**Background**

A university marine-robotics laboratory teaches swimming propulsion and control in a freshwater pool. Its propeller vehicles cannot show how a body wave makes thrust. It needs a segmented fish-like swimming robot that students can run, watch and repair. The laboratory's own workshop will build two a year.

**Goals**

- Swim untethered at 0.25 m/s or more, steer, and dive to 3 m.
- Beat its tail at 0.5 Hz from rest, also while someone holds the head; at 1 Hz swimming free; and at up to 2 Hz with a reduced swing.
- Run for 0.5 h at a mean electrical power of 15 W.
- Take commands from the laboratory's 2.4 GHz transmitter at the surface. Contact is lost under water, so a dive must finish without it.
- Come up unaided when the drives stop.
- Let a swimmer cut all drives with one pull, without tools.
- Show water in any dry space without being opened.
- Let a failed tail drive be changed with hand tools, without separating the body segments.

**Constraints**

- Fit the carrying trough, 900 mm long, 350 mm wide and 250 mm deep, when straight.
- Weigh no more than 4.5 kg, so that one person can lift it from the water.
- Protection to IP68 at 3 m.
- Charge with the hull closed from the existing 8.4 V, 2 A chargers for 7.4 V packs, which have four-pin M8 plugs.
- Cost matters moderately: this is mid-priced laboratory equipment, and ease of repair comes before the lowest price.

The workshop has milling, turning, sheet-metal work, welding and plastic printing. Its regular suppliers offer castings, mouldings, gears, springs, rubber goods, surface treatment and circuit boards.

The designer's answer:

**What a held head asks of the tail**

The hardest case is a launch: someone holds the head while the tail beats at 0.5 Hz, so the body cannot yaw away from the load. Swimming free at 1 Hz asks for speed instead. At 3 m the water presses on the hull with about 30 kPa. The radio is dead there, so the controller must hold a stored course, depth and time.

The simplest tail has one hinge. To sweep its tip 0.28 m each way, a rigid tail 543 mm long and 150 mm high must swing 31.5°. At 0.5 Hz it peaks at 1.73 rad/s, and drag alone asks ½ × 1,000 × 1.2 × 0.15 × 1.73² × 0.543⁴ / 4 = 5.9 N m. That is three times what a strong hobby servo can give steadily.

I take three hinges that swing 15°, 22° and 30°, each 60° behind the last. They reach the same sweep as a travelling wave. I estimate peaks of 2.6, 1.9 and 1.2 N m with the head held, still to be tested.

**Separate dry rooms instead of a skin**

One flexible skin over a skeleton would look more like a fish. At 3 m it would be pressed in between its frames and lose lift, and one tear would flood everything. So the head and two segments are rigid boxes, each with its own dry room. The tail block holds no electrics.

Each box carries the servo for the joint behind it. Its tongue reaches between two arms of the next body. Joints 1 to 2 and 2 to 3 are 124 mm apart. The segments are 40 mm wide and the head 85 mm.

**A servo that does not carry the tail**

A tail fixed straight to a servo's output would put every knock into the servo's bearings. Instead a spur pair joins the servo to a separate 6 mm shaft, with a ball bearing above and a plain pivot below.

The pair is one to one. A 2:1 pair on the head's 30 mm centres needs a wheel 42 mm across, and the well is 34 mm. It would also halve the joint speed from 375 to 188°/s, which is just what joint 3 needs: 30° × 2π × 1 Hz.

| Joint | Servo at stall | Joint peak / rated, after 5% gear loss |
|---|---|---|
| 1 | 6 N m | 5.7 / 1.9 N m |
| 2 | 4.5 N m | 4.2 / 1.4 N m |
| 3 | 2 N m | 1.9 / 0.6 N m |

The peaks cover the held launch. The estimated RMS loads there, up to 2.1, 1.5 and 0.9 N m, exceed the ratings. The safe holding time must be worked out, and the laboratory asked if it is enough.

Tooth force reaches 4.5 N m / 11 mm = 409 N at joint 2. The servo wheels are C45 steel and the driven wheels 7075 aluminium. I estimate 350 N on the stainless 686 bearing, against a static capacity of about 350 to 440 N, depending on make and steel. The weakest leaves no margin, so the order must name a stronger one.

The shaft's stepped end sees 16 × 5.7 N m / (π × 4.98³ mm³) = 235 MPa in torsion, before its flat and bending are counted. Annealed 316 would yield, so the joint shafts are martensitic stainless, with the hardness still to be specified. The step also lets the flat pass under the seal's lip undamaged.

A cross pin carries the torque into the plastic arm. The controller keeps to ±45°, and pins stop the joint at ±53°.

**One open side for everything**

The hull blocks are milled polypropylene. It is lighter than water, and two a year do not pay for moulds. Printed walls would need sealing against seepage.

Each room opens to the left, so its floors, seats and cord groove are cut from one side. The same opening lets a servo slide out in its cradle while the joint stays together. Dowels bring the gears back to their centres.

Clear 5 mm acrylic covers show water in the rooms. At 3 m the head's widest span, 109 mm, sees 0.75 × 0.030 × 109² / 5² = 10.7 MPa as a simple strip. The fin shaft's hole raises this, and the peak must still be worked out and set against acrylic's long-term strength, which allows for creep. Silicone cord 2 mm thick seals each cover in a groove 1.5 mm deep.

Two places lie out of the covers' sight. Each segment's drilled cable way ends on a plug in the belly, and a metal plug would hide the water on it. So the plugs are turned to order in clear polycarbonate, with a 6 mm bore from the tip that stops 3 mm short of the key's socket. In it 0.1 ml stands 100 / 28.3 = 3.5 mm deep.

The other is the bottom of the head's gear well, whose sill to the head's room lies 9.9 mm up. A flat lid reaching 8 mm up would keep a pool behind it. The lid's top is 10.2 mm up at the front and falls forward by 10°, so with the fish 3° nose-up it still falls by 7° and sheds the water into the room.

**Depth from two fins, lift from foam**

A ballast tank would hold depth at rest, but needs a pump, a valve and room in the head. The brief asks only for dives under way, so two pectoral fins on one cross shaft do the work.

At 0.33 m/s the pair's outline boxes, 0.037 m² together, give at most ½ × 1,000 × 1.2 × 0.33² × 0.037 = 2.4 N. Even at the trailing tips, 166 mm back, that is 0.40 N m. The fourth servo is rated for 0.6 N m at the shaft and moves the fins ±30°.

All four fins are EPDM sheet. Spring-steel rays, 0.91 mm thick, stiffen the pectoral pair. Dorsal and tail fin sit in slots and are clamped by cross bolts.

Closed-cell foam fills wet pockets in head, segments and tail. Seven stainless plates under belly and chin set the trim. Their slots allow 6 mm of sideways shift each way to correct heel.

**Power and wires through moving joints**

A 7.4 V, 2.2 Ah pack holds 16.3 Wh. All four servos stalled on a full pack draw 16.5 A × 8.4 / 7.4 = 18.7 A, under the 20 A fuse.

A round five-core cable would bend across its full bundle. I use a flat ribbon, 1.4 × 7 mm, standing on edge, so it bends across 1.4 mm. Its ends are potted in push-in glands, and separate jaws take the pull.

A magnetic key in the nose closes a reed switch. Pulling it out 12 mm is meant to cut the drives. The M8 charging socket sits beside it under a sealing cap.

**Putting it together and opening it again**

1. Pour the foam, melt in the inserts, then press in bearings and seals.
2. Lay in the joint gears and close the head's gear well.
3. Slide each body over the tongue ahead. Drop in the shaft, and press in the lower pins, which a keel bar traps.
4. Slide each servo into mesh, dowel it and screw it down.
5. Bolt in the tail fin. Fit the ribbons and segment electronics, and close the segments.
6. Build pectoral servo, board and pack on one deck, and drop it into the head. Add the cross shaft.
7. Fit top plate, dorsal fin and head cover, then the pectoral fins and trim plates.

Opening the head means taking off the left fin's holder first. Two cover bolts also pin the dorsal fin. New firmware needs the head open.

**Check against the brief**

| Target | Verdict |
|---|---|
| Trough 900 × 350 × 250 mm | Met: 776 × 296 × 213 mm, key in place |
| 4.5 kg | To be weighed after trimming; estimate 3.8 kg, over my budget of 3.5 kg |
| 0.25 m/s | To be tested; estimate 0.33 m/s at 1 Hz |
| 0.5, 1 and 2 Hz | To be tested; at 2 Hz the swing is a quarter |
| Steering | To be tested; by an offset on the joints |
| 3 m, IP68 | To be tested; each room first under 0.3 bar vacuum |
| 0.5 h at 15 W | Met by capacity: 16.3 / 15 = 1.1 h; mean power to be tested |
| 2.4 GHz commands afloat | Not met as drawn: the aerial lies below the waterline. A sealed way out through the head's roof isn't in the model yet; then to be tested |
| Stored dive; surfacing unaided | To be tested; estimated reserve only 70 g |
| One-pull stop | 12 mm frees the key; that the reed then opens is to be tested |
| Charging closed | Met for plug and current: four-pin M8, 3 A against 2 A; the chargers' pin order must be asked for |
| Water visible | Met in the three dry rooms, and for the head's gear well, which drains into the head's room; to be tested in the segments' drilled cable ways, with 0.1 ml on each clear plug |
| Tail drive change | Met for the servos: the joint stays together, but the segment's link board, or at joint 1 the cross shaft, comes out first. Missed for joint 1's driven wheel, which leaves only downward with segment 1 off; the well needs a wider side opening |
| Cost | Not costed |

Several weak spots stay open:

- The small lift reserve makes trim sensitive to every added gram. Each trim plate taken off gives back 50 g.
- The fish should float nose-up by 2° to 3° and heel about 16° in its tightest turn.
- With joints 1 and 2 both at 45° to one side, a pectoral fin's rubber tip brushes segment 2 by about 6 mm. The controller must limit their sum, or the tip be cut back.
- The polypropylene round the stop pins has almost no margin at stall. It is loaded if the controller overruns its range or someone pushes the joint that far. The pins need a wider metal seat before release.

design.py (build123d, millimetres) builds the pieces and their assembly, and ends with product, the parts list, where each made piece names the folder of its shop programs. Its other words: bodies: what moves as one, the first standing still; joins: how the copies of a body hold; joints: a tree, each at 0 in the pose drawn; holds_by: the pair that keeps a setting, or hand, or load; couples: gears, screws, belts and cables; cables: drawn only; order: each copy with the way it comes from, and how far; show: about six seconds of the product at work; comes_out: pulls right out; in_place: wound, tied or threaded where it sits; limbs: a latch, tab or flap that bends as part of its piece; yearly: how many are made in a year; spec: the ratings, loads, sizes and flows of such a product; drives: what moves each axis; balances: it walks, flies, swims or balances. Part 1 of 4:

FILE: design.py
"""Robot fish: a head and three hinged segments of grey plastic, clear side covers and four rubber fins."""

import math

from build123d import *


# The fish heads along +y. Each link has its origin under its front joint, the head under the first joint.
# Side outlines are lists of corners (y, z, radius).

# Chain
PITCH = 124  # from joint to joint
POSE = (11.5, 2.5, -12)
FIN_POSE = -20
SWING, FIN_SWING = 45, 30  # each way
HEIGHT = 150
ARM_UNDER, ARM_OVER = 125, 21  # inner faces of a link's upper and lower arm
TONGUE_TOP, TONGUE_UNDER = 109, 38  # the tongue reaches in between the next link's arms
THROAT = -31  # root of the arms
COVER_T = 5
WALL = 6.5
CORD_D, GROOVE_W, GROOVE_DEEP, GROOVE_LAND = 2, 2.7, 1.5, 1.9  # face groove for O-ring cord
CORD_R = 11  # where a room's wall juts in, so that the groove bends no tighter than three cords
LEAD_IN = 0.5
GRIP, PLASTIC_GRIP = 0.03, 0.08  # seats are so much under size: if reamed or in acrylic, and if bored in plastics that give
SLIP = 0.03  # a hole that slides over a dowel is reamed so much over size
SHAFT_D, SHAFT_PLAY = 6, 0.02

# End stops: a pin in the lower arm meets a step under the tongue, or at joint 1 the end of a slot in the well's lid,
# before the cable is taut or the servo meets its own stop
STOP_SWING, STOP_R, STOP_STEP = 53, 17, 6
STOP_PIN_Z, SHORT_STOP_PIN_L, STOP_SLOT_PLAY, STOP_SLOT_DEEP = 2.5, 35, 0.3, 3.5
STOP_FACE = -PITCH - round(STOP_R * math.cos(math.radians(STOP_SWING)) - SHAFT_D / 2, 2)

# Segment; its cover lies on the left, and body and cover together are centred on the joints
SEG_W = 40
SEG_RIGHT = SEG_W / 2
SEG_LEFT = COVER_T - SEG_RIGHT
SEG_NOSE, SEG_BACK, SEG_END = 19, -77, -144
SEG_FLOOR = SEG_RIGHT - 4
SEG_R = 5  # corners of the throat
TONGUE_BEVEL = 6
STEP_Z = TONGUE_UNDER + STOP_STEP
SEG_OUTLINE = [
    (SEG_NOSE, 0, 0), (SEG_NOSE, ARM_OVER, 0), (THROAT, ARM_OVER, SEG_R), (THROAT, ARM_UNDER, SEG_R),
    (SEG_NOSE, ARM_UNDER, 0), (SEG_NOSE, HEIGHT, 0), (SEG_BACK, HEIGHT, 0), (SEG_BACK, TONGUE_TOP, 0),
    (SEG_END, TONGUE_TOP, 0), (SEG_END, STEP_Z + TONGUE_BEVEL, 0), (SEG_END + TONGUE_BEVEL, STEP_Z, 0), (STOP_FACE, STEP_Z, 0), (STOP_FACE, TONGUE_UNDER, 0),
    (SEG_BACK, TONGUE_UNDER, 0), (SEG_BACK, 0, 0),
]
COLUMN_BOLT_Y, TONGUE_BOLT_Y = -58, -136  # the tongue's screws stand behind the shaft seal
SEG_BOLTS = [(-21, 137), (COLUMN_BOLT_Y, 109), (TONGUE_BOLT_Y, 102)]  # through, with their ends out on the right
SEG_SCREWS = [(-21, 12), (COLUMN_BOLT_Y, 44), (TONGUE_BOLT_Y, 57)]  # blind, clear of keel bar and cable way
SEG_BOLT_HOLE, SEG_NUT_SEAT_D = 4.3, 10.5
BOLT_HOLE, M3_HOLE, M3_WIDE_HOLE, M5_HOLE = 4.5, 3.4, 3.6, 5.3

# Brass heat-set inserts, as (thread, length, depth of the hole)
COVER_INSERT, POST_INSERT, BOARD_INSERT = (4, 8.1, 11), (5, 6.7, 7.7), (3, 5.7, 7)
INSERT_WALL = 0.5


def rounded(corners, radius):
    """Gives a radius to the corners that have none of their own."""
    return [(*corner, radius)[:3] for corner in corners]


# The dry room of a segment, as levels (outline, x of the floor); it stays between the column's two screws
ROOM_R = 6
ROOM_FLOOR, ROOM_CEILING = TONGUE_UNDER + WALL, 93.5  # under the servo, over the gears
ROOM_SILL, ROOM_TOP = 53.5, 99  # in the column
LEDGE_X, LEDGE_TOP = 10, 77.5  # the ledge that the servo's cradle and the link board lie on
ROOM_FRONT, ROOM_END, ROOM_BULGE = THROAT - WALL, SEG_END + WALL, TONGUE_BOLT_Y + 9
RIB_BACK, RIB_FRONT, RISER_FRONT, RISER_TOP = -74, -60, -48, 65  # between the pocket for the gears and that behind the board
SERVO_BAY_BACK = -110  # the ledge is hollowed between the cradle's feet
ROOM_HIGH = [(ROOM_END, ROOM_CEILING), (-113, ROOM_CEILING, CORD_R), (-106, ROOM_TOP)]
ROOM_LOW = [(-61, ROOM_SILL, CORD_R), (-70, ROOM_FLOOR), (-115, ROOM_FLOOR), (ROOM_BULGE, 52.5), (ROOM_BULGE, 64, CORD_R), (ROOM_END, 72)]
SEG_ROOMS = [(rounded(corners, ROOM_R), x) for corners, x in (
    (ROOM_HIGH + [(ROOM_FRONT, ROOM_TOP), (ROOM_FRONT, ROOM_SILL)] + ROOM_LOW, LEDGE_X),
    (ROOM_HIGH + [(RIB_BACK, ROOM_TOP), (RIB_BACK, ROOM_FLOOR), (SERVO_BAY_BACK, ROOM_FLOOR), (SERVO_BAY_BACK, LEDGE_TOP), (ROOM_END, LEDGE_TOP)], SEG_FLOOR),
    ([(RIB_FRONT, ROOM_TOP), (ROOM_FRONT, ROOM_TOP)]
     + rounded([(ROOM_FRONT, RISER_TOP), (RISER_FRONT, RISER_TOP), (RISER_FRONT, ROOM_SILL), (RIB_FRONT, ROOM_SILL)], SEG_R + 0.1), SEG_FLOOR),
)]
SEG_ROOM = SEG_ROOMS[0][0]

# Foam floats the drives: in wet pockets (outline, x of the floor) over and under the room, where the cover shuts it in
COLUMN_Y = (THROAT + SEG_BACK) / 2
FLOAT_BACK, FLOAT_FRONT = SEG_BACK + 3, THROAT - 3
FLOATS = [(rounded([(FLOAT_FRONT, top), (FLOAT_BACK, top), *heel, (FLOAT_FRONT, bottom)], ROOM_R), x) for top, bottom, heel, x in (
    (HEIGHT - 3, 115, [(FLOAT_BACK, 115)], SEG_FLOOR), (37, 3, [(FLOAT_BACK, 22), (-59, 3)], -3.5))]

# The tail's cable is a flat ribbon that stands on edge, and so bends across its thickness. It passes right of spacer and stop pin
CORE_D, CORES = 1.4, 5
RIBBON_W = CORES * CORE_D
GLAND_X, GLAND_Z = 8, 28
BOWS = [(29, 0), (27.5, 7)]  # crest of the slack at joints 1 and 2, from the joint on the link behind it

# Push-in glands: the ribbon is potted in a sleeve with an O-ring, which the water presses onto its seat
GLAND_D, GLAND_PLAY, GLAND_L, GLAND_WAY_D = 12, 0.1, 9, 8.5
POTTING_D, POTTING_HEAD_D, POTTING_HEAD_L = 8, 9.5, 3.5  # the resin's head bears on a shoulder
GLAND_RING_BORE, GLAND_RING_D, GLAND_GROOVE_D, GLAND_GROOVE_W, GLAND_GROOVE_Z = 9.5, 1.5, 9.6, 2, -7

# Outside each gland two jaws take the ribbon's pull and bending. A set screw from the right side shuts them and keeps all in
CLAMP_D, CLAMP_PLAY, CLAMP_DEEP, CLAMP_PROUD = 13, 0.2, 7, 1.5
JAW_GROOVE_W, JAW_GROOVE_DEEP, JAW_FLARE_R, JAW_FLARE_L = RIBBON_W + 0.4, 0.6, 12, 3.5  # shut, they squeeze it by a seventh
JAW_TOOTH, JAW_TOOTH_Y, JAW_TOOTH_PLAY = (2, 1.6, 2), 5, 0.4
JAW_STUD_X, JAW_STUD_D, JAW_STUD_L, JAW_STUD_PLAY = 3, 2, 1.5, 0.4  # in sockets cast into the resin, so that the gland can't twist the ribbon
CLAMP_SCREW_L, CLAMP_SCREW_DEEP, CLAMP_KEY_WAY_D = 8, 4.5, 4
CLAMP_SCREW_TOP = SEG_RIGHT - GLAND_X
GLAND_DEEP = CLAMP_DEEP + GLAND_L

# The cores rise from the glands to the room in a drilled way; the clear plug under it shows water, drains the room and takes a vacuum test
RISER_X, PORT_THREAD, PORT_PITCH, PORT_L, PORT_TAPPED, TEST_FLANGE_D, TEST_FLANGE_T, TEST_RECESS_D = 10.5, 10, 1.5, 20, 25, 14, 3, 14.5
RISER_D, RISER_L = PORT_THREAD - PORT_PITCH, ROOM_SILL + ROOM_R
PLUG_RING_D, PLUG_GROOVE_W, PLUG_GROOVE_DEEP = 1, 1.3, 0.75  # O-ring under the flange of a plug or valve
TEST_CUP_D, TEST_CUP_DEEP = 6, 16  # bore in the clear plug, where water collects

# Keel bars, which trap the lower pivot pins and the stop pins
KEEL_T, KEEL_H, KEEL_PLAY, KEEL_SHORT = 1.9, 14.5, 0.1, 1.5
KEEL_BOLT_Z = 9.5
KEEL_BOLTS, TAIL_KEEL_BOLTS = (9, -70), (9, -53)
KEEL_SPOTS = [(y, KEEL_BOLT_Z) for y in KEEL_BOLTS]
KEEL_THREAD_END = 13  # the screws that pin the bars are tapped into the right cheek

# Tail block
TAIL_NOSE, TAIL_BACK, TAIL_TIP_W = 15, -81, 11
TAIL_HEEL, TAIL_HEEL_Z = -62, 40
TAIL_OUTLINE = [
    (TAIL_NOSE, 0, 0), (TAIL_NOSE, ARM_OVER, 0), (THROAT, ARM_OVER, SEG_R), (THROAT, ARM_UNDER, SEG_R), (TAIL_NOSE, ARM_UNDER, 0),
    (TAIL_NOSE, HEIGHT, 0), (TAIL_BACK, HEIGHT, 0), (TAIL_BACK, TAIL_HEEL_Z, 0), (TAIL_HEEL, 0, 0),
]
TAIL_SLOPE = (SEG_W - TAIL_TIP_W) / 2 / (TAIL_NOSE - TAIL_BACK)
TAIL_FIN_BOLTS = [(-73, 132), (-73, 75)]
TAIL_SLOT_DEEP, TAIL_SLOT_Z = 14, (46, 146)
SPOT_D = 10  # seats for washers on the slanted sides
TAIL_FLOAT_D, TAIL_FLOAT_Y, TAIL_FLOAT_TOP = 17.5, -42, 140  # foam in a bore from below, over the keel bar

# Head
HEAD_W = 85
HEAD_RIGHT = HEAD_W / 2
HEAD_LEFT = COVER_T - HEAD_RIGHT
HEAD_MID = (HEAD_LEFT + HEAD_RIGHT) / 2
HEAD_BACK, HEAD_BROW, HEAD_BELLY = 33, 140, 8
HEAD_NOSE, CHIN_Y, CHIN_Z = 220, 165, 65
HEAD_END, CHEEK_Y, CHEEK_IN = -23, 5, 23  # the tongue's corners are cut off from CHEEK_Y back
HEAD_FRONT = [
    (HEAD_BACK, TONGUE_UNDER, 0), (HEAD_BACK, HEAD_BELLY, 0), (CHIN_Y, HEAD_BELLY, 0), (HEAD_NOSE, CHIN_Z, 0), (HEAD_NOSE, 115, 0),
    (211, 137, 0), (HEAD_BROW, HEIGHT, 0), (HEAD_BACK, HEIGHT, 0), (HEAD_BACK, TONGUE_TOP, 0),
]
HEAD_OUTLINE = HEAD_FRONT + [(HEAD_END, TONGUE_TOP, 0), (HEAD_END, TONGUE_UNDER, 0)]
HEAD_COVER_OUTLINE = HEAD_FRONT + [(CHEEK_Y, TONGUE_TOP, 0), (CHEEK_Y, TONGUE_UNDER, 0)]
DORSAL_BOLTS = [(50, 142), (118, 142)]  # these two also pin the dorsal fin
HEAD_BOLTS = DORSAL_BOLTS + [(176, 135), (205, 128), (211, 67), (162, 16), (103, 16), (42, 16), (13, 102)]
HEAD_BOLT_HOLE = 5.3  # a drill stiff enough for the depth
CORNER_SCREW = (9.5, 42.5)  # blind, beside the gear well
NUT_SEAT_D, NUT_SEAT_DEEP = 12.7, 3

# Pectoral fins; x from the centre line, y from their shaft
PECTORAL_Y, PECTORAL_Z, PECTORAL_T = 92, 90, 2
PECTORAL_EDGE = [(62.5, 16), (91, 20), (117, 5), (140, -35), (148, -80), (145, -124), (138, -166), (124, -138), (99, -119), (85, -114), (70, -110), (57, -102), (51, -87), (51, -46), (56, -8)]
PECTORAL_SCREWS = (67.5, 80.5)
# Tapered rays of spring strip under a fin bear the water's push in a dive, and spring back when the fish lies on them
RAYS_T, RAY_HUB_W, RAY_TIP_W, RAYS_ROOT, RAYS_R = 0.91, 16, 5, (30, 16), 1
RAY_TIPS = [(62, -92), (98, -108), (133, -140), (133, -52)]
HOLDER_D, HOLDER_TIP_D, HOLDER_L, HOLDER_CONE, HOLDER_FLAT, HOLDER_BORE = 12, 8, 41, 7, 16.5, 13
HOLDER_SEAT = -PECTORAL_T / 2 - RAYS_T
HOLDER_SCREW, SET_SCREW_L, SHAFT_FLAT_L = 9.5, 4, 6  # a set screw from below, on a flat of the shaft; it also sets the end play
NYLON_T, END_PLAY = 1.6, 0.2
HOUSING_NOSE_D, HOUSING_D, HOUSING_L, GLUE_GAP = 14, 22, 9, 0.025  # seal housing in the head's cover
HOUSING_NOSE = COVER_T + NYLON_T
KEEPER_FLANGE_D, KEEPER_PLAY = 16, 0.3  # sleeves that keep both seals in against the water

# Dowels over and under the pectoral shaft place the cover that bears it; the lower one stands in a slot
COVER_PINS, COVER_PIN_D, COVER_PIN_L, COVER_PIN_DEEP, PIN_SLOT_PLAY = [(PECTORAL_Y, 143), (PECTORAL_Y, 14.5)], 4, 12, 7.5, 1

# The dry room of the head: bay, seats of the deck, seat of the servo's cradle, floor
HEAD_FLOOR, HEAD_SEAT_X, HEAD_R = HEAD_RIGHT - 10.5, 13, 7
DECK_X, DECK_T = 4, 3.04
DECK_SEAT = DECK_X + DECK_T
HEAD_ROOM_BACK, HEAD_ROOM_END, HEAD_ROOM_FRONT = HEAD_BACK + WALL, CHEEK_Y + WALL, 202.5
GLAND_WALL = HEAD_BACK + GLAND_DEEP + 2
BILGE, BILGE_END, ROOM_CHIN, ROOF = 24.5, 158, 71, 133.5
PEDESTAL_BACK, PEDESTAL_FRONT, PEDESTAL_TOP, PEDESTAL_UNDER, HOLLOW_BACK = 66, 81, 99, 48, 24
THIN_FROM = 106  # ahead of the shaft's seal and behind the pedestal the right wall is as thin as the others
CHIN_PAD_Z, ROOF_PAD_Z, ROOF_PAD_BACK, SERVO_BAY = 57, 119, 76, (101, 127)
CHIN_PAD_Y = BILGE_END + (CHIN_PAD_Z - BILGE) * (HEAD_ROOM_FRONT - BILGE_END) / (ROOM_CHIN - BILGE)
BAY_X, BAY = -12, [(HEAD_NOSE - WALL, 85), (HEAD_NOSE - WALL, 107)]  # in the nose, for the charging socket's nut
HEAD_ROOM_LOW = [(GLAND_WALL, BILGE), (BILGE_END, BILGE)]
HEAD_ROOM_NOSE, HEAD_ROOM_HIGH = [(HEAD_ROOM_FRONT, ROOM_CHIN)], [(HEAD_ROOM_FRONT, 119.5), (HEAD_BROW, ROOF)]
HEAD_ROOM_PADS = [
    (BILGE_END, CHIN_PAD_Z), (CHIN_PAD_Y, CHIN_PAD_Z), *HEAD_ROOM_NOSE, (HEAD_ROOM_FRONT, ROOF_PAD_Z), (SERVO_BAY[1], ROOF_PAD_Z), (SERVO_BAY[1], ROOF),
    (SERVO_BAY[0], ROOF), (SERVO_BAY[0], ROOF_PAD_Z), (ROOF_PAD_BACK, ROOF_PAD_Z), (ROOF_PAD_BACK, ROOF),
]
HEAD_ROOM_REAR = [(HEAD_ROOM_BACK, ROOF), (HEAD_ROOM_BACK, ROOM_CEILING, CORD_R), (HEAD_ROOM_END, ROOM_CEILING)]
HEAD_ROOM_TONGUE = [(HEAD_ROOM_END, 54), (20, ROOM_FLOOR), (GLAND_WALL, ROOM_FLOOR, CORD_R)]
HEAD_ROOM_PEDESTAL = [
    (HEAD_ROOM_END, LEDGE_TOP), (HOLLOW_BACK, LEDGE_TOP, 4), (HOLLOW_BACK, PEDESTAL_UNDER), (PEDESTAL_BACK, PEDESTAL_UNDER),
    (PEDESTAL_BACK, PEDESTAL_TOP), (PEDESTAL_FRONT, PEDESTAL_TOP), (PEDESTAL_FRONT, ROOM_FLOOR), (GLAND_WALL, ROOM_FLOOR),
]
HEAD_ROOM_THIN = [(THIN_FROM, BILGE), (BILGE_END, BILGE), *HEAD_ROOM_PADS[:4], (THIN_FROM, ROOF_PAD_Z)], [*HEAD_ROOM_PEDESTAL[:4], (PEDESTAL_BACK, ROOF), *HEAD_ROOM_REAR]
HEAD_ROOMS = [(rounded(HEAD_ROOM_LOW + front + HEAD_ROOM_REAR + tongue, HEAD_R), x) for front, tongue, x in (
    (HEAD_ROOM_NOSE + BAY + HEAD_ROOM_HIGH, HEAD_ROOM_TONGUE, BAY_X),
    (HEAD_ROOM_NOSE + HEAD_ROOM_HIGH, HEAD_ROOM_TONGUE, DECK_SEAT),
    (HEAD_ROOM_PADS, HEAD_ROOM_TONGUE, HEAD_SEAT_X),
    (HEAD_ROOM_PADS, HEAD_ROOM_PEDESTAL, HEAD_FLOOR),
)] + [(rounded(corners, HEAD_R), HEAD_RIGHT - WALL) for corners in HEAD_ROOM_THIN]
HEAD_ROOM = HEAD_ROOMS[0][0]

# Gear well in the head's tongue, and its lid with an O-ring on the spigot
WELL_D = 34
LID_R, LID_T, LID_SPIGOT, LID_FALL, LID_PLAY = 23, 3, 10.2, 6, 0.05  # the spigot's top falls forward, to shed water over the sill into the head's room
LID_SCREWS, LID_EAR_R, LID_SCREW_DEEP = [(-26.5, 2), (26.5, 2)], 5, 9
LID_SCREW_L, LID_HEAD_D, LID_SINK = 10, 6.72, 6.9  # the heads lie flush, as the cable sweeps under them
LID_RING_BORE, LID_RING_D, LID_GROOVE_D, LID_GROOVE_W, LID_GROOVE_Z = 31.5, 1.5, 31.7, 2, 2
LID_UNDER = TONGUE_UNDER - LID_T

# Trim weights, stacked under belly and chin: their number sets draught and pitch, their slots the heel
WEIGHT_SIDE, WEIGHT_T, WEIGHT_R, WEIGHT_SCREW_PITCH, WEIGHT_SLIDE, WEIGHT_SCREW_DEEP = 70, 1.52, 5, 28, 6, 12.5
WEIGHTS, WEIGHT_X, BELLY_WEIGHT_Y, CHIN_WEIGHT_DOWN = (1, 6), 1, 127, 4.5
CHIN_ANGLE = math.degrees(math.atan2(CHIN_Z - HEAD_BELLY, HEAD_NOSE - CHIN_Y))

# Top plate and dorsal fin. Dorsal and tail fin are flat sheet, which only their weight and the water bend aside.
PLATE_T = 3.04
PLATE_SCREWS = [(HEAD_MID + side * 23, 58) for side in (-1, 1)]
PLATE_HOLE, PLATE_SINK, PLATE_SCREW_L, PLATE_SCREW_DEEP, PLATE_SLOT_W = 5.5, 9.4, 14, 12.2, 3.2
DORSAL_SLOT_Y, DORSAL_SLOT_DEEP = (41, 132), 13
HEAD_FLOAT, HEAD_FLOAT_DEEP = (23, 48, ROOM_R), 11.5  # foam under the plate floats the fins' rays
HEAD_FLOAT_SPOTS = [(HEAD_MID + side * 17.5, 88, HEIGHT) for side in (-1, 1)]
FIN_T = 3  # the slots are as wide, so the bolts clamp through the rubber
DORSAL_FOOT = HEIGHT + PLATE_T
DORSAL_TAB_Y = (DORSAL_SLOT_Y[0] + 2, DORSAL_SLOT_Y[1] - 2)
DORSAL_EDGE = [(138, DORSAL_FOOT), (118, 183), (88, 203), (30, 213), (-29, 207), (-81, 189), (-121, 165), (-86, 172), (-49, 174), (-6, 168), (35, DORSAL_FOOT)]

# Tail fin: two lobes, mirrored about their middle height
TAIL_FIN_MID = (HEIGHT + TAIL_HEEL_Z) / 2
TAIL_FIN_LOBE = [(TAIL_BACK, HEIGHT), (-169, 185), (-295, 164), (-234, 141), (-156, TAIL_FIN_MID)]
TAIL_FIN_FLEX = 20  # each way, as it trails its stroke

# Joint
SHAFT_HEAD_D, SHAFT_HEAD_H = 9, 7
END_D, END_FLAT, END_CONE = 5, 1.8, 1.4  # each shaft's end is stepped down by a cone of 20 degrees, so that its flat passes under the seal's lip
END_MOUTH_D, END_MOUTH, END_PILOT = 6.2, 2.5, 3.5  # room for that cone in a gear or fin holder; a gear's bore is broached
CROSS_PIN_D, CROSS_PIN_HOLE, CROSS_PIN_L, CROSS_PIN_DOWN = 3, 2.98, 24, 3
CROSS_PIN_TURN = (0, 0, 140)  # how each joint's cross pin lies in its arm
FLAT_TURN = 90  # from the cross pin to the flat: a key reaches the gear's set screw from the open side
CROSS_SLOT_L, CROSS_SLOT_DEEP = CROSS_PIN_L + CROSS_PIN_D + 0.5, CROSS_PIN_DOWN + CROSS_PIN_D / 2 + 0.2
SEAL_D, SEAL_W, SEAL_DEEP = 16, 7, 7.3  # shaft seal 6 x 16 x 7, DIN 3760
BEARING_D, BEARING_W, BEARING_RING_D, BEARING_LIP_D = 13, 5, 8.2, 11  # ball bearing 686
BEARING_Z = TONGUE_TOP - SEAL_DEEP - BEARING_W
BUSH_D, BUSH_FLANGE_D, BUSH_FLANGE_T, BUSH_L, SHORT_BUSH_L, BUSH_PLAY = 8, 12, 1, 6, 4, 0.05  # ISO 3547: the seat is 8 H7, and the play is that of the pressed bush
BUSH_DEEP = BUSH_L - BUSH_FLANGE_T + 0.5
PIVOT_L, PIVOT_Z, PIVOT_UNDER = 40, 3, 0.01  # h7; tapped M4 from below, to be pulled
SPACER_D, SPACER_FLANGE_D, SPACER_FLANGE_T, SPACER_BORE = 11, 21, 2, 6.2
SPACER_PLAY = 0.2
SPACER_L = ARM_UNDER - TONGUE_TOP - SPACER_PLAY
SPRING_PIN_D, SPRING_PIN_L = 2, 12

# Standard servo with a 25-tooth spline; its origin is on the output's axis, under the ears
SERVO_L, SERVO_W, SERVO_UP, SERVO_DOWN, SERVO_AXIS = 40.4, 20, 10, 26.7, 10.1
EARS_L, EAR_T, EAR_PITCH, EAR_ACROSS, EAR_HOLE = 54.5, 2.5, 49.5, 10, 4.4
COLLAR_D, COLLAR_H, SPLINE_D, SPLINE_H, SPLINE_TEETH = 13, 1.6, 5.9, 3.8, 25
SERVO_MID = SERVO_AXIS - SERVO_L / 2
EARS_X = (SERVO_MID - EAR_PITCH / 2, SERVO_MID + EAR_PITCH / 2)
EAR_HOLES = [(x, side * EAR_ACROSS / 2) for x in EARS_X for side in (-1, 1)]
SPLINE_TOP = SERVO_UP + COLLAR_H + SPLINE_H
LEAD_D, LEAD_Z = 1.3, 4 - SERVO_DOWN
SERVO_Z = 72.5
SERVO_PLAY, EAR_THREAD_DEEP = 0.05, 6.6

# Cradles. The servo's case lies snug in a channel; three screws hold the cradle, and a dowel sets the gears' centres.
# Corners and holes are (y, z) from the servo's origin. The channel's back lies on the left, and a lug lifts one screw toward the teeth.
CHANNEL = (-SERVO_AXIS - SERVO_PLAY, SERVO_L - SERVO_AXIS + SERVO_PLAY)
CRADLE_R, MESH_SLIDE = 1.5, 2.3
CRADLE_OUTLINE = rounded([(-19, 0, 0), (-19, 4.5), (-29, 4.5), (-29, -3.5), (-24.5, -10.5, 0), (-24.5, -19), (CHANNEL[0], -19, 0), (40.3, -17), (40.3, 0)], CRADLE_R)
CRADLE_SCREWS, CRADLE_PIN, CRADLE_PIN_D, CRADLE_PIN_L, PIN_DEEP = [(-24, -0.5), (-15.2, -14), (35.3, -12)], (-21.5, -8), 4, 16, 6
CRADLE_LEFT, CRADLE_BACK_X, CRADLE_BACK_H, CRADLE_BACK_END = 4.5, -13.5, 7.5, -18.5  # a light yoke under the ears, on two flat feet
HEAD_CRADLE_OUTLINE = rounded([(39.5, 0, 0), (-18.3, 0), (-18.3, -16.5), (49.5, -16.5), (49.5, 24.5), (39.5, 24.5)], CRADLE_R)
HEAD_CRADLE_SCREWS, HEAD_CRADLE_PIN, HEAD_CRADLE_PIN_D, HEAD_CRADLE_PIN_L = [(-14.1, -11.8), (44.5, -11), (44.5, 19)], (44.5, 4), 6, 40
HEAD_CRADLE_LEFT = -15.5

# Gear pairs, one to one; the head's is larger, to reach into its narrowing tongue
MODULE, PRESSURE_ANGLE, BACKLASH, TEETH, HEAD_TEETH, GEAR_W = 1, 20, 0.1, 22, 30, 6
GEAR_UP = SERVO_UP + COLLAR_H + 0.5  # underside of the teeth above the servo's ears
GEAR_Z = SERVO_Z + GEAR_UP
HUB_D, HUB_L, NECK_D = 12, 6, 8
NECK_TOP = BEARING_Z - GEAR_Z - 0.3
SOCKET_H, GEAR_RIM, SPLINE_PILOT = SPLINE_TOP - GEAR_UP, 3.5, 5.4
SHAFT_L = HEIGHT - GEAR_Z + HUB_L
END_L = HUB_L + NECK_TOP - END_CONE
JOINT_FLAT_L = END_L - 0.5

# Cup washers under the cover bolts
CUP_D, CUP_H, CUP_SEAT, CUP_RECESS_D, CUP_R = 13, 4, 1.5, 8, 1.5
M3_WASHER, M3_LARGE_WASHER, M4_WASHER = (3.2, 7, 0.5), (3.2, 9, 0.8), (4.3, 9, 0.8)

# The deck drops into the head with pectoral servo, board, battery and leak probe on it. Its window and two dowels set the gears' centres
DECK_TOP, DECK_UNDER, DECK_BACK, DECK_FRONT, DECK_R = 132, 44, 84, 199, 3
DECK_BAY, DECK_LEG, DECK_NOTCH = (139, 71.5, 108.5), (72, 30, 54), KEEPER_FLANGE_D / 2 + 0.5  # clear of the aerial; for the probe; round the shaft
DECK_OUTLINE = rounded([
    (ROOF_PAD_BACK, DECK_TOP), (HEAD_BROW, DECK_TOP, 0), (DECK_FRONT, ROOF_PAD_Z), (DECK_FRONT, DECK_BAY[2]), (DECK_BAY[0], DECK_BAY[2]), DECK_BAY[:2],
    (192, DECK_BAY[1]), (192, 62.5), (174, DECK_UNDER), (DECK_BACK - 2, DECK_UNDER), (DECK_BACK - 2, DECK_LEG[1]), DECK_LEG[:2], DECK_LEG[::2], (DECK_BACK, DECK_LEG[2]),
    (DECK_BACK, PECTORAL_Z - DECK_NOTCH), (PECTORAL_Y + DECK_NOTCH, PECTORAL_Z - DECK_NOTCH, 8), (PECTORAL_Y + DECK_NOTCH, PECTORAL_Z + DECK_NOTCH, 8),
    (DECK_BACK, PECTORAL_Z + DECK_NOTCH), (DECK_BACK, ROOF_PAD_Z), (ROOF_PAD_BACK, ROOF_PAD_Z),
], DECK_R)
DECK_ROW = 125.5
DECK_SCREWS, DECK_PINS, DECK_PIN_D, DECK_PIN_L = [(82.5, DECK_ROW), (144.5, DECK_ROW), (170, 50.5)], [(93.5, DECK_ROW), (133.5, DECK_ROW)], 6, 12
WINDOW, LEAD_NOTCH, LEAD_HOLE_D, LEAD_HOLE_Z = (SERVO_L + 0.6, SERVO_W + 2 * SERVO_PLAY, 1.3), (3.6, 4.4, 0.8), 11, 64
STANDOFF_L, STANDOFF_STUD, STANDOFF_TAPPED = 7, 6, 5
PACK_L, PACK_W, PACK_H, PACK_Y, PACK_X = 73, 34, 18.5, 120, -17.5
PAD_T = 1.5
TRAY_T, TRAY_R, TRAY_Z, TRAY_TOP, TRAY_L = 1.52, 2, 26.5, 57, 52
TRAY_Y, TRAY_BACK = PACK_Y + 3, DECK_SEAT + TRAY_T
TRAY_SCREWS = [(TRAY_Y + side * 19, 52) for side in (-1, 1)]
STRAP_W, STRAP_T, STRAP_Y, STRAP_SLOT = 10, 1, (TRAY_Y - 14, TRAY_Y + 14), (3, 12, 0.8)
PROBE_SCREW, SEG_PROBE, PROBE_SIZE, PROBE_DOWN = (77, 37), (-85, 57.5), (17, 10, 1.6), 3.5  # each tip hangs just over its room's floor

# Boards; on them x runs aft and y up, and a socket's place is (x, y, turn)
BOARD_L, BOARD_H, BOARD_T, BOARD_Y, BOARD_Z, BOARD_CUT = 70, 56, 1.6, 163.5, 90, 9
BOARD_HOLES, BOARD_ROW = [(31, 24), (31, -24), (-31, 24), (-23, -24)], -23.5
SERVO_SOCKETS, LEAD_SOCKET = [(30.5, -12, 90), (22, BOARD_ROW, 0)], (30, 8, 90)
PROBE_SOCKET, THERMISTOR_SOCKET, CHARGE_SOCKET, BATTERY_SOCKET = (-16, BOARD_ROW, 0), (-9, BOARD_ROW, 0), (0, BOARD_ROW, 0), (11.3, BOARD_ROW, 180)
DEPTH_SOCKET = (18.5, 23.3, 0)
REED, BATTERY_PIN_PITCH, BATTERY_PIN_HOLE = (-32.5, 2), 5, 1.8
LINK_Y, LINK_Z, LINK_HALF, LINK_TOP, LINK_UNDER, LINK_ARM, LINK_FOOT = -49.5, 78, 11, 20, -15.5, (22.5, 9), (-3, -22.5)
LINK_OUTLINE = rounded([
    (-LINK_HALF, LINK_TOP, 5), (-LINK_HALF, LINK_FOOT[1], 3), LINK_FOOT, (LINK_FOOT[0], LINK_UNDER), (LINK_HALF, LINK_UNDER), (LINK_HALF, LINK_ARM[1]), LINK_ARM, (LINK_ARM[0], LINK_TOP),
], 1.5)
LINK_HOLES = [(17.5, 14.5), (-7, -18.5)]
LINK_LEAD_SOCKETS, LINK_SERVO_SOCKET, LINK_PROBE_SOCKET = [(0, -9.5, 0), (0, 2.5, 0)], (-4.5, 14, 0), (4.5, 14, 0)
XH3, PH2, NANO3, XT30, MC5 = (9.9, 5.75, 7), (5.9, 4.5, 6), (8.4, 6.3, 8.8), (10.2, 5.2, 10.7), (18.9, 7.25, 9.2)  # JST XH and PH, Molex Nano-Fit, Amass XT30, terminal header of the MC 1,5 pattern
PICO4, PICO_PITCH = (6.75, 3.2, 4.2), 1.25  # Molex PicoBlade
PLUG_STAND, NANO_STAND, XT30_STAND, MC5_PLUG, MC5_PITCH, TERMINAL_DEEP = 2.8, 5.7, 8, (17.5, 11.1, 9), 3.5, 2  # what a plug stands over its socket

# Switch key, relief valve and charging socket in the nose
KEY_Z = BOARD_Z + REED[1] + 9  # opposite one end of the reed: opposite its middle the magnet would not close it
KEY_D, KEY_PLAY, KEY_L, KEY_HOLE_DEEP, KEY_VENT_D = 12, 0.2, 12, 13, 3
KEY_COLLAR_D, KEY_COLLAR_H, KEY_HEAD_D, KEY_HEAD_T, KEY_HEAD_H = 16, 2, 22, 3, 13  # a spool: two fingers hook behind its head
KEY_RING_BORE, KEY_RING_D, KEY_GROOVE_D, KEY_GROOVE_W, KEY_GROOVE_Z = 9.5, 1.5, 9.6, 2, -9
MAGNET_D, MAGNET_L, MAGNET_HOLE, MAGNET_Z = 6, 15, 6.1, 1 - KEY_L
KEY_PIN_Z = MAGNET_Z + MAGNET_L + 0.2 + SPRING_PIN_D / 2
VALVE_X, VALVE_Z, VALVE_FLANGE_D, VALVE_H = 20, 83, 16, 7
SOCKET_THREAD, SOCKET_PITCH, SOCKET_L, SOCKET_FLANGE_T, SOCKET_NUT = 10, 0.75, 12, 3, (12, 2.5)  # M8 panel socket, IEC 61076-2-104
SOCKET_FLANGE_D, SOCKET_RING_D, SOCKET_GROOVE_D, SOCKET_GROOVE_DEEP = 15, 1.5, 14, 1.15  # its O-ring lies under the flange
SOCKET_X, SOCKET_Z, SOCKET_HOLE, SOCKET_RECESS_D, SOCKET_PANEL = -23, 96, 10.2, 18, 3

# Depth sensor in the belly, where its port stays wet when the fish floats
SENSOR_X, SENSOR_Y, SENSOR_FLANGE_D, SENSOR_FLATS, SENSOR_H, SENSOR_PORT, SENSOR_CORE_D = 21, 74, 16, 14, 5, (3.4, 1.5), 0.9

UP, DOWN = (Align.CENTER, Align.CENTER, Align.MIN), (Align.CENTER, Align.CENTER, Align.MAX)


def profile(corners):
    """A closed outline through corners (u, v, radius)."""
    with BuildSketch() as sketch:
        Polygon(*[corner[:2] for corner in corners], align=None)
        for radius in {corner[2] for corner in corners} - {0}:
            spots = [Vector(u, v) for u, v, r in corners if r == radius]
            fillet([v for v in sketch.vertices() if any((Vector(v) - spot).length < 1e-6 for spot in spots)], radius)
    face = sketch.face()
    return face if face.normal_at().Z > 0 else -face


def around(room, distance):
    """The line that runs round a room at a distance."""
    return Wire([edge for edge in profile(room).outer_wire().offset_2d(distance).edges() if edge.length > 1e-3])


def cord_groove(room):
    return Face(around(room, GROOVE_LAND + GROOVE_W), [around(room, GROOVE_LAND)])


def left(x, *spots):
    """Places (y, z) on a face at x that looks to the left."""
    return [Plane((x, y, z), x_dir=(0, 0, 1), z_dir=(-1, 0, 0)).location for y, z in spots]


def right(x, *spots):
    return [Plane((x, y, z), x_dir=(0, 0, 1), z_dir=(1, 0, 0)).location for y, z in spots]


def fore(x, y, z):
    return Plane((x, y, z), x_dir=(1, 0, 0), z_dir=(0, 1, 0)).location


def aft(x, y, z):
    return Plane((x, y, z), x_dir=(1, 0, 0), z_dir=(0, -1, 0)).location


def under(x, y, z):
    return Location((x, y, z), (180, 0, 0))


def raised(places, height):
    return [place * Pos(0, 0, height) for place in places]


def bore(*steps):
    """The room of a stepped bore (diameter, depth) down from z = 0, with a lead-in at its mouth."""
    points, above = [(0, 0), (steps[0][0] / 2 + LEAD_IN, 0)], LEAD_IN
    for diameter, depth in steps:
        points += [(diameter / 2, -above), (diameter / 2, -depth)]
        above = depth
    return turned(*points, (0, -above))


def turned(*points):
    """A solid of revolution about z through (radius, z)."""
    with BuildPart() as part:
        with BuildSketch(Plane.XZ):
            Polygon(*points, align=None)
        revolve(axis=Axis.Z)
    return part.part


def drilled(d, depth):
    """The room of a blind hole down from z = 0, with the drill's point."""
    return turned((0, 0), (d / 2, 0), (d / 2, -depth), (0, -depth - 0.3 * d))


def dry_room(face_x, levels):
    """What a block loses under its cover: the room, level by level, and the cord's groove."""
    with BuildPart() as room:
        extrude(Plane.YZ.offset(face_x) * cord_groove(levels[0][0]), GROOVE_DEEP, dir=(1, 0, 0))
        for outline, floor_x in levels:
            top_x = level_over(floor_x, face_x, levels)
            extrude(Plane.YZ.offset(top_x) * profile(outline), floor_x - top_x)
    return room.part


def level_over(floor_x, face_x, levels):
    return max([face_x] + [x for _, x in levels if x < floor_x])


def insert_hole(thread, _, depth):
    return turned((0, 0), (thread / 2 + INSERT_WALL, 0), (thread / 2 + INSERT_WALL, -depth), (0, -depth))


def gland_seat(way_l):
    """What a wall loses to jaws, gland and the way on; the O-ring passes the set screw's hole in the wider bore."""
    with BuildPart() as room:
        add(Pos(0, 0, SEG_R) * drilled(CLAMP_D, SEG_R + CLAMP_DEEP))
        add([drilled(GLAND_D, GLAND_DEEP), drilled(GLAND_WAY_D, way_l)])
    return room.part


def clamp_screw(gland):
    """Where a gland's set screw has its top."""
    return gland * right(CLAMP_SCREW_TOP, (0, -CLAMP_SCREW_DEEP))[0]


def end_socket(d, depth):
    """The room for a shaft's stepped end, down from z = 0; the drill's point leads into the bore."""
    mouth, point = END_MOUTH_D / 2, 0.3 * (END_MOUTH_D - d)
    return turned((0, 0), (mouth, 0), (mouth, -END_MOUTH), (d / 2, -END_MOUTH - point), (d / 2, -depth), (0, -depth))


def beside_servo(joint_y, teeth, spots):
    """A cradle's holes, as places (y, z) on the body that carries it."""
    return [(joint_y + MODULE * teeth + y, SERVO_Z + z) for y, z in spots]


def tail_seat(y):
    """How far a washer's seat on the tail lies from the middle."""
    return round(TAIL_TIP_W / 2 + (y - SPOT_D / 2 - TAIL_BACK) * TAIL_SLOPE - 0.1, 1)


SEAL_SEAT = ((SEAL_D - PLASTIC_GRIP, SEAL_DEEP), (BEARING_D - PLASTIC_GRIP, SEAL_DEEP + BEARING_W), (BEARING_LIP_D, TONGUE_TOP - ROOM_CEILING + 3))
SHAFT_SEAT = ((SHAFT_HEAD_D + 0.1, SHAFT_HEAD_H), (SHAFT_D, HEIGHT - ARM_UNDER))
PECTORAL_DRIVE = left(DECK_X, (PECTORAL_Y, PECTORAL_Z))[0]
PECTORAL_SERVO = PECTORAL_DRIVE * Location((0, MODULE * TEETH, 0), 180)
BOARD = Plane((DECK_X - STANDOFF_L, BOARD_Y, BOARD_Z), x_dir=(0, -1, 0), z_dir=(-1, 0, 0)).location
LINK_BOARD = Plane((LEDGE_X, LINK_Y, LINK_Z), x_dir=(0, -1, 0), z_dir=(-1, 0, 0)).location
DECK_EARS, DECK_FEET = [PECTORAL_SERVO * Pos(*spot) for spot in EAR_HOLES], [BOARD * Pos(*spot, -STANDOFF_L) for spot in BOARD_HOLES]
DECK_M3 = DECK_FEET + left(DECK_X, *TRAY_SCREWS, PROBE_SCREW)
LINK_SPOTS = [LINK_BOARD * Pos(*spot) for spot in LINK_HOLES]
SEG_POST_SPOTS, SEG_PIN_SPOT = (left(LEDGE_X, *beside_servo(-PITCH, TEETH, spots)) for spots in (CRADLE_SCREWS, [CRADLE_PIN]))
HEAD_POST_SPOTS, HEAD_PIN_SPOT = (left(HEAD_SEAT_X, *beside_servo(0, HEAD_TEETH, spots)) for spots in (HEAD_CRADLE_SCREWS, [HEAD_CRADLE_PIN]))
HOLDER_X = HEAD_RIGHT + NYLON_T + BUSH_FLANGE_T + END_PLAY
PECTORAL_HALF = HOLDER_X + HOLDER_BORE - 0.5
PECTORAL_GEAR_X = DECK_X - GEAR_UP
LONG_KEEPER_L = HEAD_FLOOR - PECTORAL_GEAR_X - HUB_L - 2 * KEEPER_PLAY

SHORT_KEEPER_L = PECTORAL_GEAR_X - NECK_TOP - HEAD_LEFT - HOUSING_L - 2 * KEEPER_PLAY
WEIGHT_SEATS = [under(0, BELLY_WEIGHT_Y, HEAD_BELLY), Location((0, (CHIN_Y + HEAD_NOSE) / 2, (HEAD_BELLY + CHIN_Z) / 2), (180 + CHIN_ANGLE, 0, 0)) * Pos(0, CHIN_WEIGHT_DOWN)]
WEIGHT_HOLES = [seat * Pos(0, side * WEIGHT_SCREW_PITCH / 2) for seat in WEIGHT_SEATS for side in (-1, 1)]
SEG_GLANDS, HEAD_GLAND = [fore(GLAND_X, THROAT, GLAND_Z), aft(GLAND_X, SEG_BACK, GLAND_Z)], aft(GLAND_X, HEAD_BACK, GLAND_Z)
SEG_WAY_L, HEAD_WAY_L = COLUMN_Y - SEG_BACK, GLAND_WALL - HEAD_BACK + HEAD_R
CLAMP_KEY_WAY_L = HEAD_RIGHT - SEG_RIGHT
SENSOR = under(SENSOR_X, SENSOR_Y, HEAD_BELLY)
TEST_PORT = under(RISER_X, COLUMN_Y, TEST_FLANGE_T)
KEY, SOCKET = fore(0, HEAD_NOSE, KEY_Z), fore(SOCKET_X, HEAD_NOSE - WALL + SOCKET_PANEL, SOCKET_Z)
KEY_VENT, VALVE = fore(0, HEAD_NOSE, KEY_Z - KEY_D / 2), fore(VALVE_X, HEAD_NOSE, VALVE_Z)
VALVE_WALL = HEAD_NOSE - HEAD_ROOM_FRONT


# Hull

def make_head_float():
    with BuildPart() as foam:
        with BuildSketch():
            RectangleRounded(*HEAD_FLOAT)
        extrude(amount=-HEAD_FLOAT_DEEP)
    return foam.part


def make_head_body():
    with BuildPart() as head:
        extrude(Plane.YZ.offset(HEAD_LEFT) * profile(HEAD_OUTLINE), HEAD_RIGHT - HEAD_LEFT)
        with BuildSketch():
            for side, inward in ((HEAD_LEFT, CHEEK_IN), (HEAD_RIGHT, -CHEEK_IN)):
                add(profile([(side, CHEEK_Y, 0), (side, HEAD_END, 0), (side + inward, HEAD_END, 0)]))
        extrude(amount=HEIGHT, mode=Mode.SUBTRACT)
        add(dry_room(HEAD_LEFT, HEAD_ROOMS), mode=Mode.SUBTRACT)
        with Locations(left(HEAD_LEFT, *HEAD_BOLTS)):
            Hole(HEAD_BOLT_HOLE / 2)
        with Locations(right(HEAD_RIGHT, *HEAD_BOLTS)):
            Cylinder(NUT_SEAT_D / 2, NUT_SEAT_DEEP, align=DOWN, mode=Mode.SUBTRACT)
        with Locations(left(HEAD_LEFT, CORNER_SCREW)):
            add(insert_hole(*COVER_INSERT), mode=Mode.SUBTRACT)
        with Locations(left(HEAD_LEFT, *COVER_PINS)):
            Cylinder((COVER_PIN_D - GRIP) / 2, COVER_PIN_DEEP, align=DOWN, mode=Mode.SUBTRACT)
        with Locations(HEAD_POST_SPOTS + left(DECK_SEAT, *DECK_SCREWS)):
            add(insert_hole(*POST_INSERT), mode=Mode.SUBTRACT)
        with Locations(HEAD_PIN_SPOT + left(DECK_SEAT, *DECK_PINS)):
            Cylinder((DECK_PIN_D - GRIP) / 2, PIN_DEEP, align=DOWN, mode=Mode.SUBTRACT)
        # First joint: seal and bearing from above, the gear's well from below
        add(Pos(0, 0, TONGUE_TOP) * bore(*SEAL_SEAT), mode=Mode.SUBTRACT)
        add(under(0, 0, TONGUE_UNDER) * bore((WELL_D, ROOM_CEILING - TONGUE_UNDER)), mode=Mode.SUBTRACT)
        with Locations([under(x, y, TONGUE_UNDER) for x, y in LID_SCREWS]):
            Cylinder(1.5, LID_SCREW_DEEP, align=DOWN, mode=Mode.SUBTRACT)
        # Pectoral shaft: seal from inside, bush from outside
        add(left(HEAD_FLOOR, (PECTORAL_Y, PECTORAL_Z))[0] * bore(SEAL_SEAT[0]), mode=Mode.SUBTRACT)
        add(right(HEAD_RIGHT, (PECTORAL_Y, PECTORAL_Z))[0] * bore((BUSH_D, SEAL_DEEP)), mode=Mode.SUBTRACT)
        with BuildSketch(Plane.XY.offset(HEIGHT)):
            with Locations((HEAD_MID, sum(DORSAL_SLOT_Y) / 2)):
                SlotOverall(DORSAL_SLOT_Y[1] - DORSAL_SLOT_Y[0], FIN_T, rotation=90)
        extrude(amount=-DORSAL_SLOT_DEEP, mode=Mode.SUBTRACT)
        with Locations([(x, y, HEIGHT) for x, y in PLATE_SCREWS]):
            Cylinder(2.5, PLATE_SCREW_DEEP, align=DOWN, mode=Mode.SUBTRACT)
        with Locations(HEAD_FLOAT_SPOTS):
            add(make_head_float(), mode=Mode.SUBTRACT)
        with Locations(WEIGHT_HOLES):
            Cylinder(2, WEIGHT_SCREW_DEEP, align=DOWN, mode=Mode.SUBTRACT)
        with Locations(SENSOR):
            Cylinder(PORT_THREAD / 2, BILGE - HEAD_BELLY, align=DOWN, mode=Mode.SUBTRACT)
        add(HEAD_GLAND * gland_seat(HEAD_WAY_L), mode=Mode.SUBTRACT)
        with Locations(clamp_screw(HEAD_GLAND)):
            Cylinder(1.5, CLAMP_SCREW_L, align=DOWN, mode=Mode.SUBTRACT)
        add(clamp_screw(HEAD_GLAND) * Pos(0, 0, CLAMP_KEY_WAY_L) * drilled(CLAMP_KEY_WAY_D, CLAMP_KEY_WAY_L), mode=Mode.SUBTRACT)
        # The key's blind socket, with a groove that lets the water in and out behind the key
        add(KEY * bore((KEY_D, KEY_HOLE_DEEP)), mode=Mode.SUBTRACT)
        with Locations(KEY_VENT):
            Cylinder(KEY_VENT_D / 2, KEY_HOLE_DEEP, align=DOWN, mode=Mode.SUBTRACT)
        with Locations(VALVE):
            Cylinder(PORT_THREAD / 2, VALVE_WALL, align=DOWN, mode=Mode.SUBTRACT)
        with Locations(SOCKET):
            Cylinder(SOCKET_RECESS_D / 2, WALL, align=UP, mode=Mode.SUBTRACT)
            Cylinder(SOCKET_HOLE / 2, WALL, align=DOWN, mode=Mode.SUBTRACT)
    return head.part


def head_cover_blank():
    with BuildSketch() as blank:
        add(profile(HEAD_COVER_OUTLINE))
        with Locations(*HEAD_BOLTS, CORNER_SCREW):
            Circle(BOLT_HOLE / 2, mode=Mode.SUBTRACT)
    return blank.face()


def make_head_cover():
    with BuildPart() as cover:
        with BuildSketch(Plane.YZ.offset(-HEAD_RIGHT)):
            add(head_cover_blank())
            with Locations((PECTORAL_Y, PECTORAL_Z)):
                Circle(HOUSING_NOSE_D / 2 + GLUE_GAP, mode=Mode.SUBTRACT)
            with Locations(COVER_PINS[0]):
                Circle((COVER_PIN_D + SLIP) / 2, mode=Mode.SUBTRACT)
            with Locations(COVER_PINS[1]):
                SlotCenterToCenter(PIN_SLOT_PLAY, COVER_PIN_D + SLIP, rotation=90, mode=Mode.SUBTRACT)
        extrude(amount=COVER_T)
    return cover.part


def make_top_plate():
    with BuildPart() as plate:
        with BuildSketch():
            with Locations((HEAD_MID, (HEAD_BACK + HEAD_BROW) / 2)):
                RectangleRounded(HEAD_RIGHT - HEAD_LEFT, HEAD_BROW - HEAD_BACK, 1)
            with Locations((HEAD_MID, sum(DORSAL_SLOT_Y) / 2)):
                SlotOverall(DORSAL_SLOT_Y[1] - DORSAL_SLOT_Y[0], PLATE_SLOT_W, rotation=90, mode=Mode.SUBTRACT)
        extrude(amount=PLATE_T)
        with Locations([(x, y, PLATE_T) for x, y in PLATE_SCREWS]):
            CounterSinkHole(PLATE_HOLE / 2, PLATE_SINK / 2, counter_sink_angle=90)
    return plate.part


def lid_outline():
    """A disc with two ears, whose flanks run tangent to both."""
    with BuildSketch() as outline:
        Circle(LID_R)
        for x, y in LID_SCREWS:
            toward, open_by = math.atan2(y, x), math.acos((LID_R - LID_EAR_R) / math.hypot(x, y))
            a, b = (Vector(math.cos(toward + turn), math.sin(toward + turn)) for turn in (-open_by, open_by))
            Polygon(a * LID_R, Vector(x, y) + a * LID_EAR_R, Vector(x, y) + b * LID_EAR_R, b * LID_R, align=None)
        with Locations(*LID_SCREWS):
            Circle(LID_EAR_R)
    return outline.face()


def stop_arc():
    """Middle of the slot for the first stop pin, which takes up the play at either end."""
    half = STOP_SWING - math.degrees(STOP_SLOT_PLAY / STOP_R)
    with BuildLine() as arc:
        CenterArc((0, 0), STOP_R, 270 - half, 2 * half)
    return arc.edge()


def stop_slot():
    with BuildSketch() as slot:
        SlotArc(stop_arc(), SHAFT_D + 2 * STOP_SLOT_PLAY)
    return slot.face()


def make_well_lid():
    with BuildPart() as lid:
        extrude(lid_outline(), -LID_T)
        Cylinder(WELL_D / 2 - LID_PLAY, LID_SPIGOT + LID_FALL, align=UP)
        above = [(-WELL_D / 2, LID_SPIGOT + LID_FALL, 0), (WELL_D / 2, LID_SPIGOT, 0), (WELL_D / 2, 2 * LID_SPIGOT, 0), (-WELL_D / 2, 2 * LID_SPIGOT, 0)]
        extrude(Plane.YZ * profile(above), WELL_D / 2, both=True, mode=Mode.SUBTRACT)
        with BuildSketch(Plane.XY.offset(LID_GROOVE_Z)):
            Circle(LID_R)
            Circle(LID_GROOVE_D / 2, mode=Mode.SUBTRACT)
        extrude(amount=LID_GROOVE_W, mode=Mode.SUBTRACT)
        extrude(Pos(0, 0, -LID_T) * stop_slot(), STOP_SLOT_DEEP, dir=(0, 0, 1), mode=Mode.SUBTRACT)
        with Locations([under(x, y, -LID_T) for x, y in LID_SCREWS]):
            CounterSinkHole(M3_HOLE / 2, LID_SINK / 2, counter_sink_angle=90)
        add(under(0, 0, -LID_T) * bore((BUSH_D, LID_T + BUSH_DEEP)), mode=Mode.SUBTRACT)
    return lid.part


def arm_rooms(pin_turn):
    """What each link's two arms lose to the shaft with its cross pin, the pivot pin, the stop pin and the keel bar."""
    with BuildPart() as rooms:
        add(Pos(0, 0, HEIGHT) * bore(*SHAFT_SEAT))
        with BuildSketch(Plane.XY.offset(HEIGHT)):
            SlotOverall(CROSS_SLOT_L, CROSS_PIN_D, rotation=pin_turn)
        extrude(amount=-CROSS_SLOT_DEEP)
        with Locations([under(0, y, 0) for y in (0, -STOP_R)]):
            add(bore((SHAFT_D - GRIP, ARM_OVER)))
        Box(KEEL_T + KEEL_PLAY, -2 * TAIL_BACK, KEEL_H, align=UP)
    return rooms.part


def keel_screw_holes(spots):
    with BuildPart() as holes:
        with Locations(left(0, *spots)):
            Cylinder(M3_HOLE / 2, SEG_RIGHT, align=UP)
            Cylinder(1.5, KEEL_THREAD_END, align=DOWN)
    return holes.part


def make_float(outline, floor_x):
    with BuildPart() as foam:
        extrude(Plane.YZ.offset(SEG_LEFT) * profile(outline), floor_x - SEG_LEFT)
    return foam.part


def make_tail_float():
    return drilled(TAIL_FLOAT_D, TAIL_FLOAT_TOP - KEEL_H)


def make_segment_body():
    with BuildPart() as segment:
        extrude(Plane.YZ.offset(SEG_LEFT) * profile(SEG_OUTLINE), SEG_RIGHT - SEG_LEFT)
        add(dry_room(SEG_LEFT, SEG_ROOMS), mode=Mode.SUBTRACT)
        add([make_float(*pocket) for pocket in FLOATS], mode=Mode.SUBTRACT)
        with Locations(left(SEG_LEFT, *SEG_BOLTS)):
            Hole(SEG_BOLT_HOLE / 2)
        with Locations(right(SEG_RIGHT, *SEG_BOLTS)):
            Cylinder(SEG_NUT_SEAT_D / 2, NUT_SEAT_DEEP, align=DOWN, mode=Mode.SUBTRACT)
        for spots, insert in ((left(SEG_LEFT, *SEG_SCREWS), COVER_INSERT), (SEG_POST_SPOTS, POST_INSERT), (LINK_SPOTS, BOARD_INSERT)):
            with Locations(spots):
                add(insert_hole(*insert), mode=Mode.SUBTRACT)
        with Locations(SEG_PIN_SPOT):
            Cylinder((CRADLE_PIN_D - GRIP) / 2, PIN_DEEP, align=DOWN, mode=Mode.SUBTRACT)
        add(keel_screw_holes(KEEL_SPOTS), mode=Mode.SUBTRACT)
        add(arm_rooms(CROSS_PIN_TURN[0]), mode=Mode.SUBTRACT)
        add(Pos(0, -PITCH, TONGUE_TOP) * bore(*SEAL_SEAT), mode=Mode.SUBTRACT)
        add(under(0, -PITCH, TONGUE_UNDER) * bore((BUSH_D, BUSH_DEEP)), mode=Mode.SUBTRACT)
        with Locations(SEG_GLANDS):
            add(gland_seat(SEG_WAY_L), mode=Mode.SUBTRACT)
        with Locations([clamp_screw(gland) for gland in SEG_GLANDS]):
            Cylinder(1.5, CLAMP_SCREW_L, align=DOWN, mode=Mode.SUBTRACT)
        with Locations(TEST_PORT):
            Cylinder(TEST_RECESS_D / 2, TEST_FLANGE_T, align=UP, mode=Mode.SUBTRACT)
            Cylinder(PORT_THREAD / 2, PORT_TAPPED, align=DOWN, mode=Mode.SUBTRACT)
            add(drilled(RISER_D, RISER_L - TEST_FLANGE_T), mode=Mode.SUBTRACT)
    return segment.part


def make_segment_cover():
    with BuildPart() as cover:
        with BuildSketch(Plane.YZ.offset(-SEG_RIGHT)):
            add(profile(SEG_OUTLINE))
            with Locations(*SEG_BOLTS, *SEG_SCREWS):
                Circle(BOLT_HOLE / 2, mode=Mode.SUBTRACT)
            with Locations(*KEEL_SPOTS):
                Circle(M3_WIDE_HOLE / 2, mode=Mode.SUBTRACT)
        extrude(amount=COVER_T)
    return cover.part


TAIL_BOLTS = [(y, KEEL_BOLT_Z) for y in TAIL_KEEL_BOLTS] + TAIL_FIN_BOLTS
TAIL_HEAD_SEATS = [left(-tail_seat(y), (y, z))[0] for y, z in TAIL_BOLTS]
TAIL_NUT_SEATS = [right(tail_seat(y), (y, z))[0] for y, z in TAIL_BOLTS[1:]]


def make_tail_block():
    with BuildPart() as tail:
        extrude(Plane.YZ * profile(TAIL_OUTLINE), SEG_RIGHT, both=True)
        with BuildSketch():
            Polygon((SEG_RIGHT, TAIL_NOSE), (-SEG_RIGHT, TAIL_NOSE), (-TAIL_TIP_W / 2, TAIL_BACK), (TAIL_TIP_W / 2, TAIL_BACK), align=None)
        extrude(amount=HEIGHT, mode=Mode.INTERSECT)
        add(arm_rooms(CROSS_PIN_TURN[2]), mode=Mode.SUBTRACT)
        add(under(0, TAIL_FLOAT_Y, 0) * drilled(TAIL_FLOAT_D, TAIL_FLOAT_TOP), mode=Mode.SUBTRACT)
        with BuildSketch(Plane.XZ.offset(-TAIL_BACK)):
            with Locations((0, sum(TAIL_SLOT_Z) / 2)):
                SlotOverall(TAIL_SLOT_Z[1] - TAIL_SLOT_Z[0], FIN_T, rotation=90)
        extrude(amount=-TAIL_SLOT_DEEP, mode=Mode.SUBTRACT)
        add(keel_screw_holes(TAIL_BOLTS[:1]), mode=Mode.SUBTRACT)
        with Locations(left(0, *TAIL_BOLTS[1:])):
            Hole(M3_HOLE / 2)
        with Locations(TAIL_HEAD_SEATS + TAIL_NUT_SEATS):
            Cylinder(SPOT_D / 2, SPOT_D, align=UP, mode=Mode.SUBTRACT)
    return tail.part


def keel(nose, back, bolts):
    with BuildPart() as bar:
        with BuildSketch(Plane.YZ):
            with Locations(((nose + back) / 2, KEEL_H / 2)):
                RectangleRounded(nose - back - KEEL_SHORT, KEEL_H, 1)
            with Locations((0, PIVOT_Z + KEEL_H / 2), (-STOP_R, STOP_PIN_Z + KEEL_H / 2)):
                Rectangle(SHAFT_D + 0.4, KEEL_H, mode=Mode.SUBTRACT)  # the pivot pin and the stop pin stand in these notches
            with Locations(*[(y, KEEL_BOLT_Z) for y in bolts]):
                Circle(M3_HOLE / 2, mode=Mode.SUBTRACT)
        extrude(amount=KEEL_T / 2, both=True)
    return bar.part


def make_keel_bar():
    return keel(SEG_NOSE, SEG_BACK, KEEL_BOLTS)


def make_tail_keel_bar():
    return keel(TAIL_NOSE, TAIL_HEEL, TAIL_KEEL_BOLTS)


def make_cup_washer():
    with BuildPart() as washer:
        Cylinder(CUP_D / 2, CUP_H, align=UP)
        fillet(washer.edges().group_by(Axis.Z)[-1], CUP_R)
        with Locations((0, 0, CUP_H)):
            CounterBoreHole(BOLT_HOLE / 2, CUP_RECESS_D / 2, CUP_H - CUP_SEAT)
    return washer.part


# Fins

def leaf(points, closing, holes, hole_d):
    """Arcs through each three of the points, closed by straight lines through the rest."""
    with BuildSketch() as sketch:
        with BuildLine():
            for k in range(0, len(points) - 2, 2):
                ThreePointArc(*points[k:k + 3])
            Polyline(points[-1], *closing, points[0])
        make_face()
        with Locations(*holes):
            Circle(hole_d / 2, mode=Mode.SUBTRACT)
    return sketch.face()


def upright_fin(outline):
    with BuildPart() as fin:
        extrude(Plane.YZ * outline, FIN_T / 2, both=True)
    return fin.part
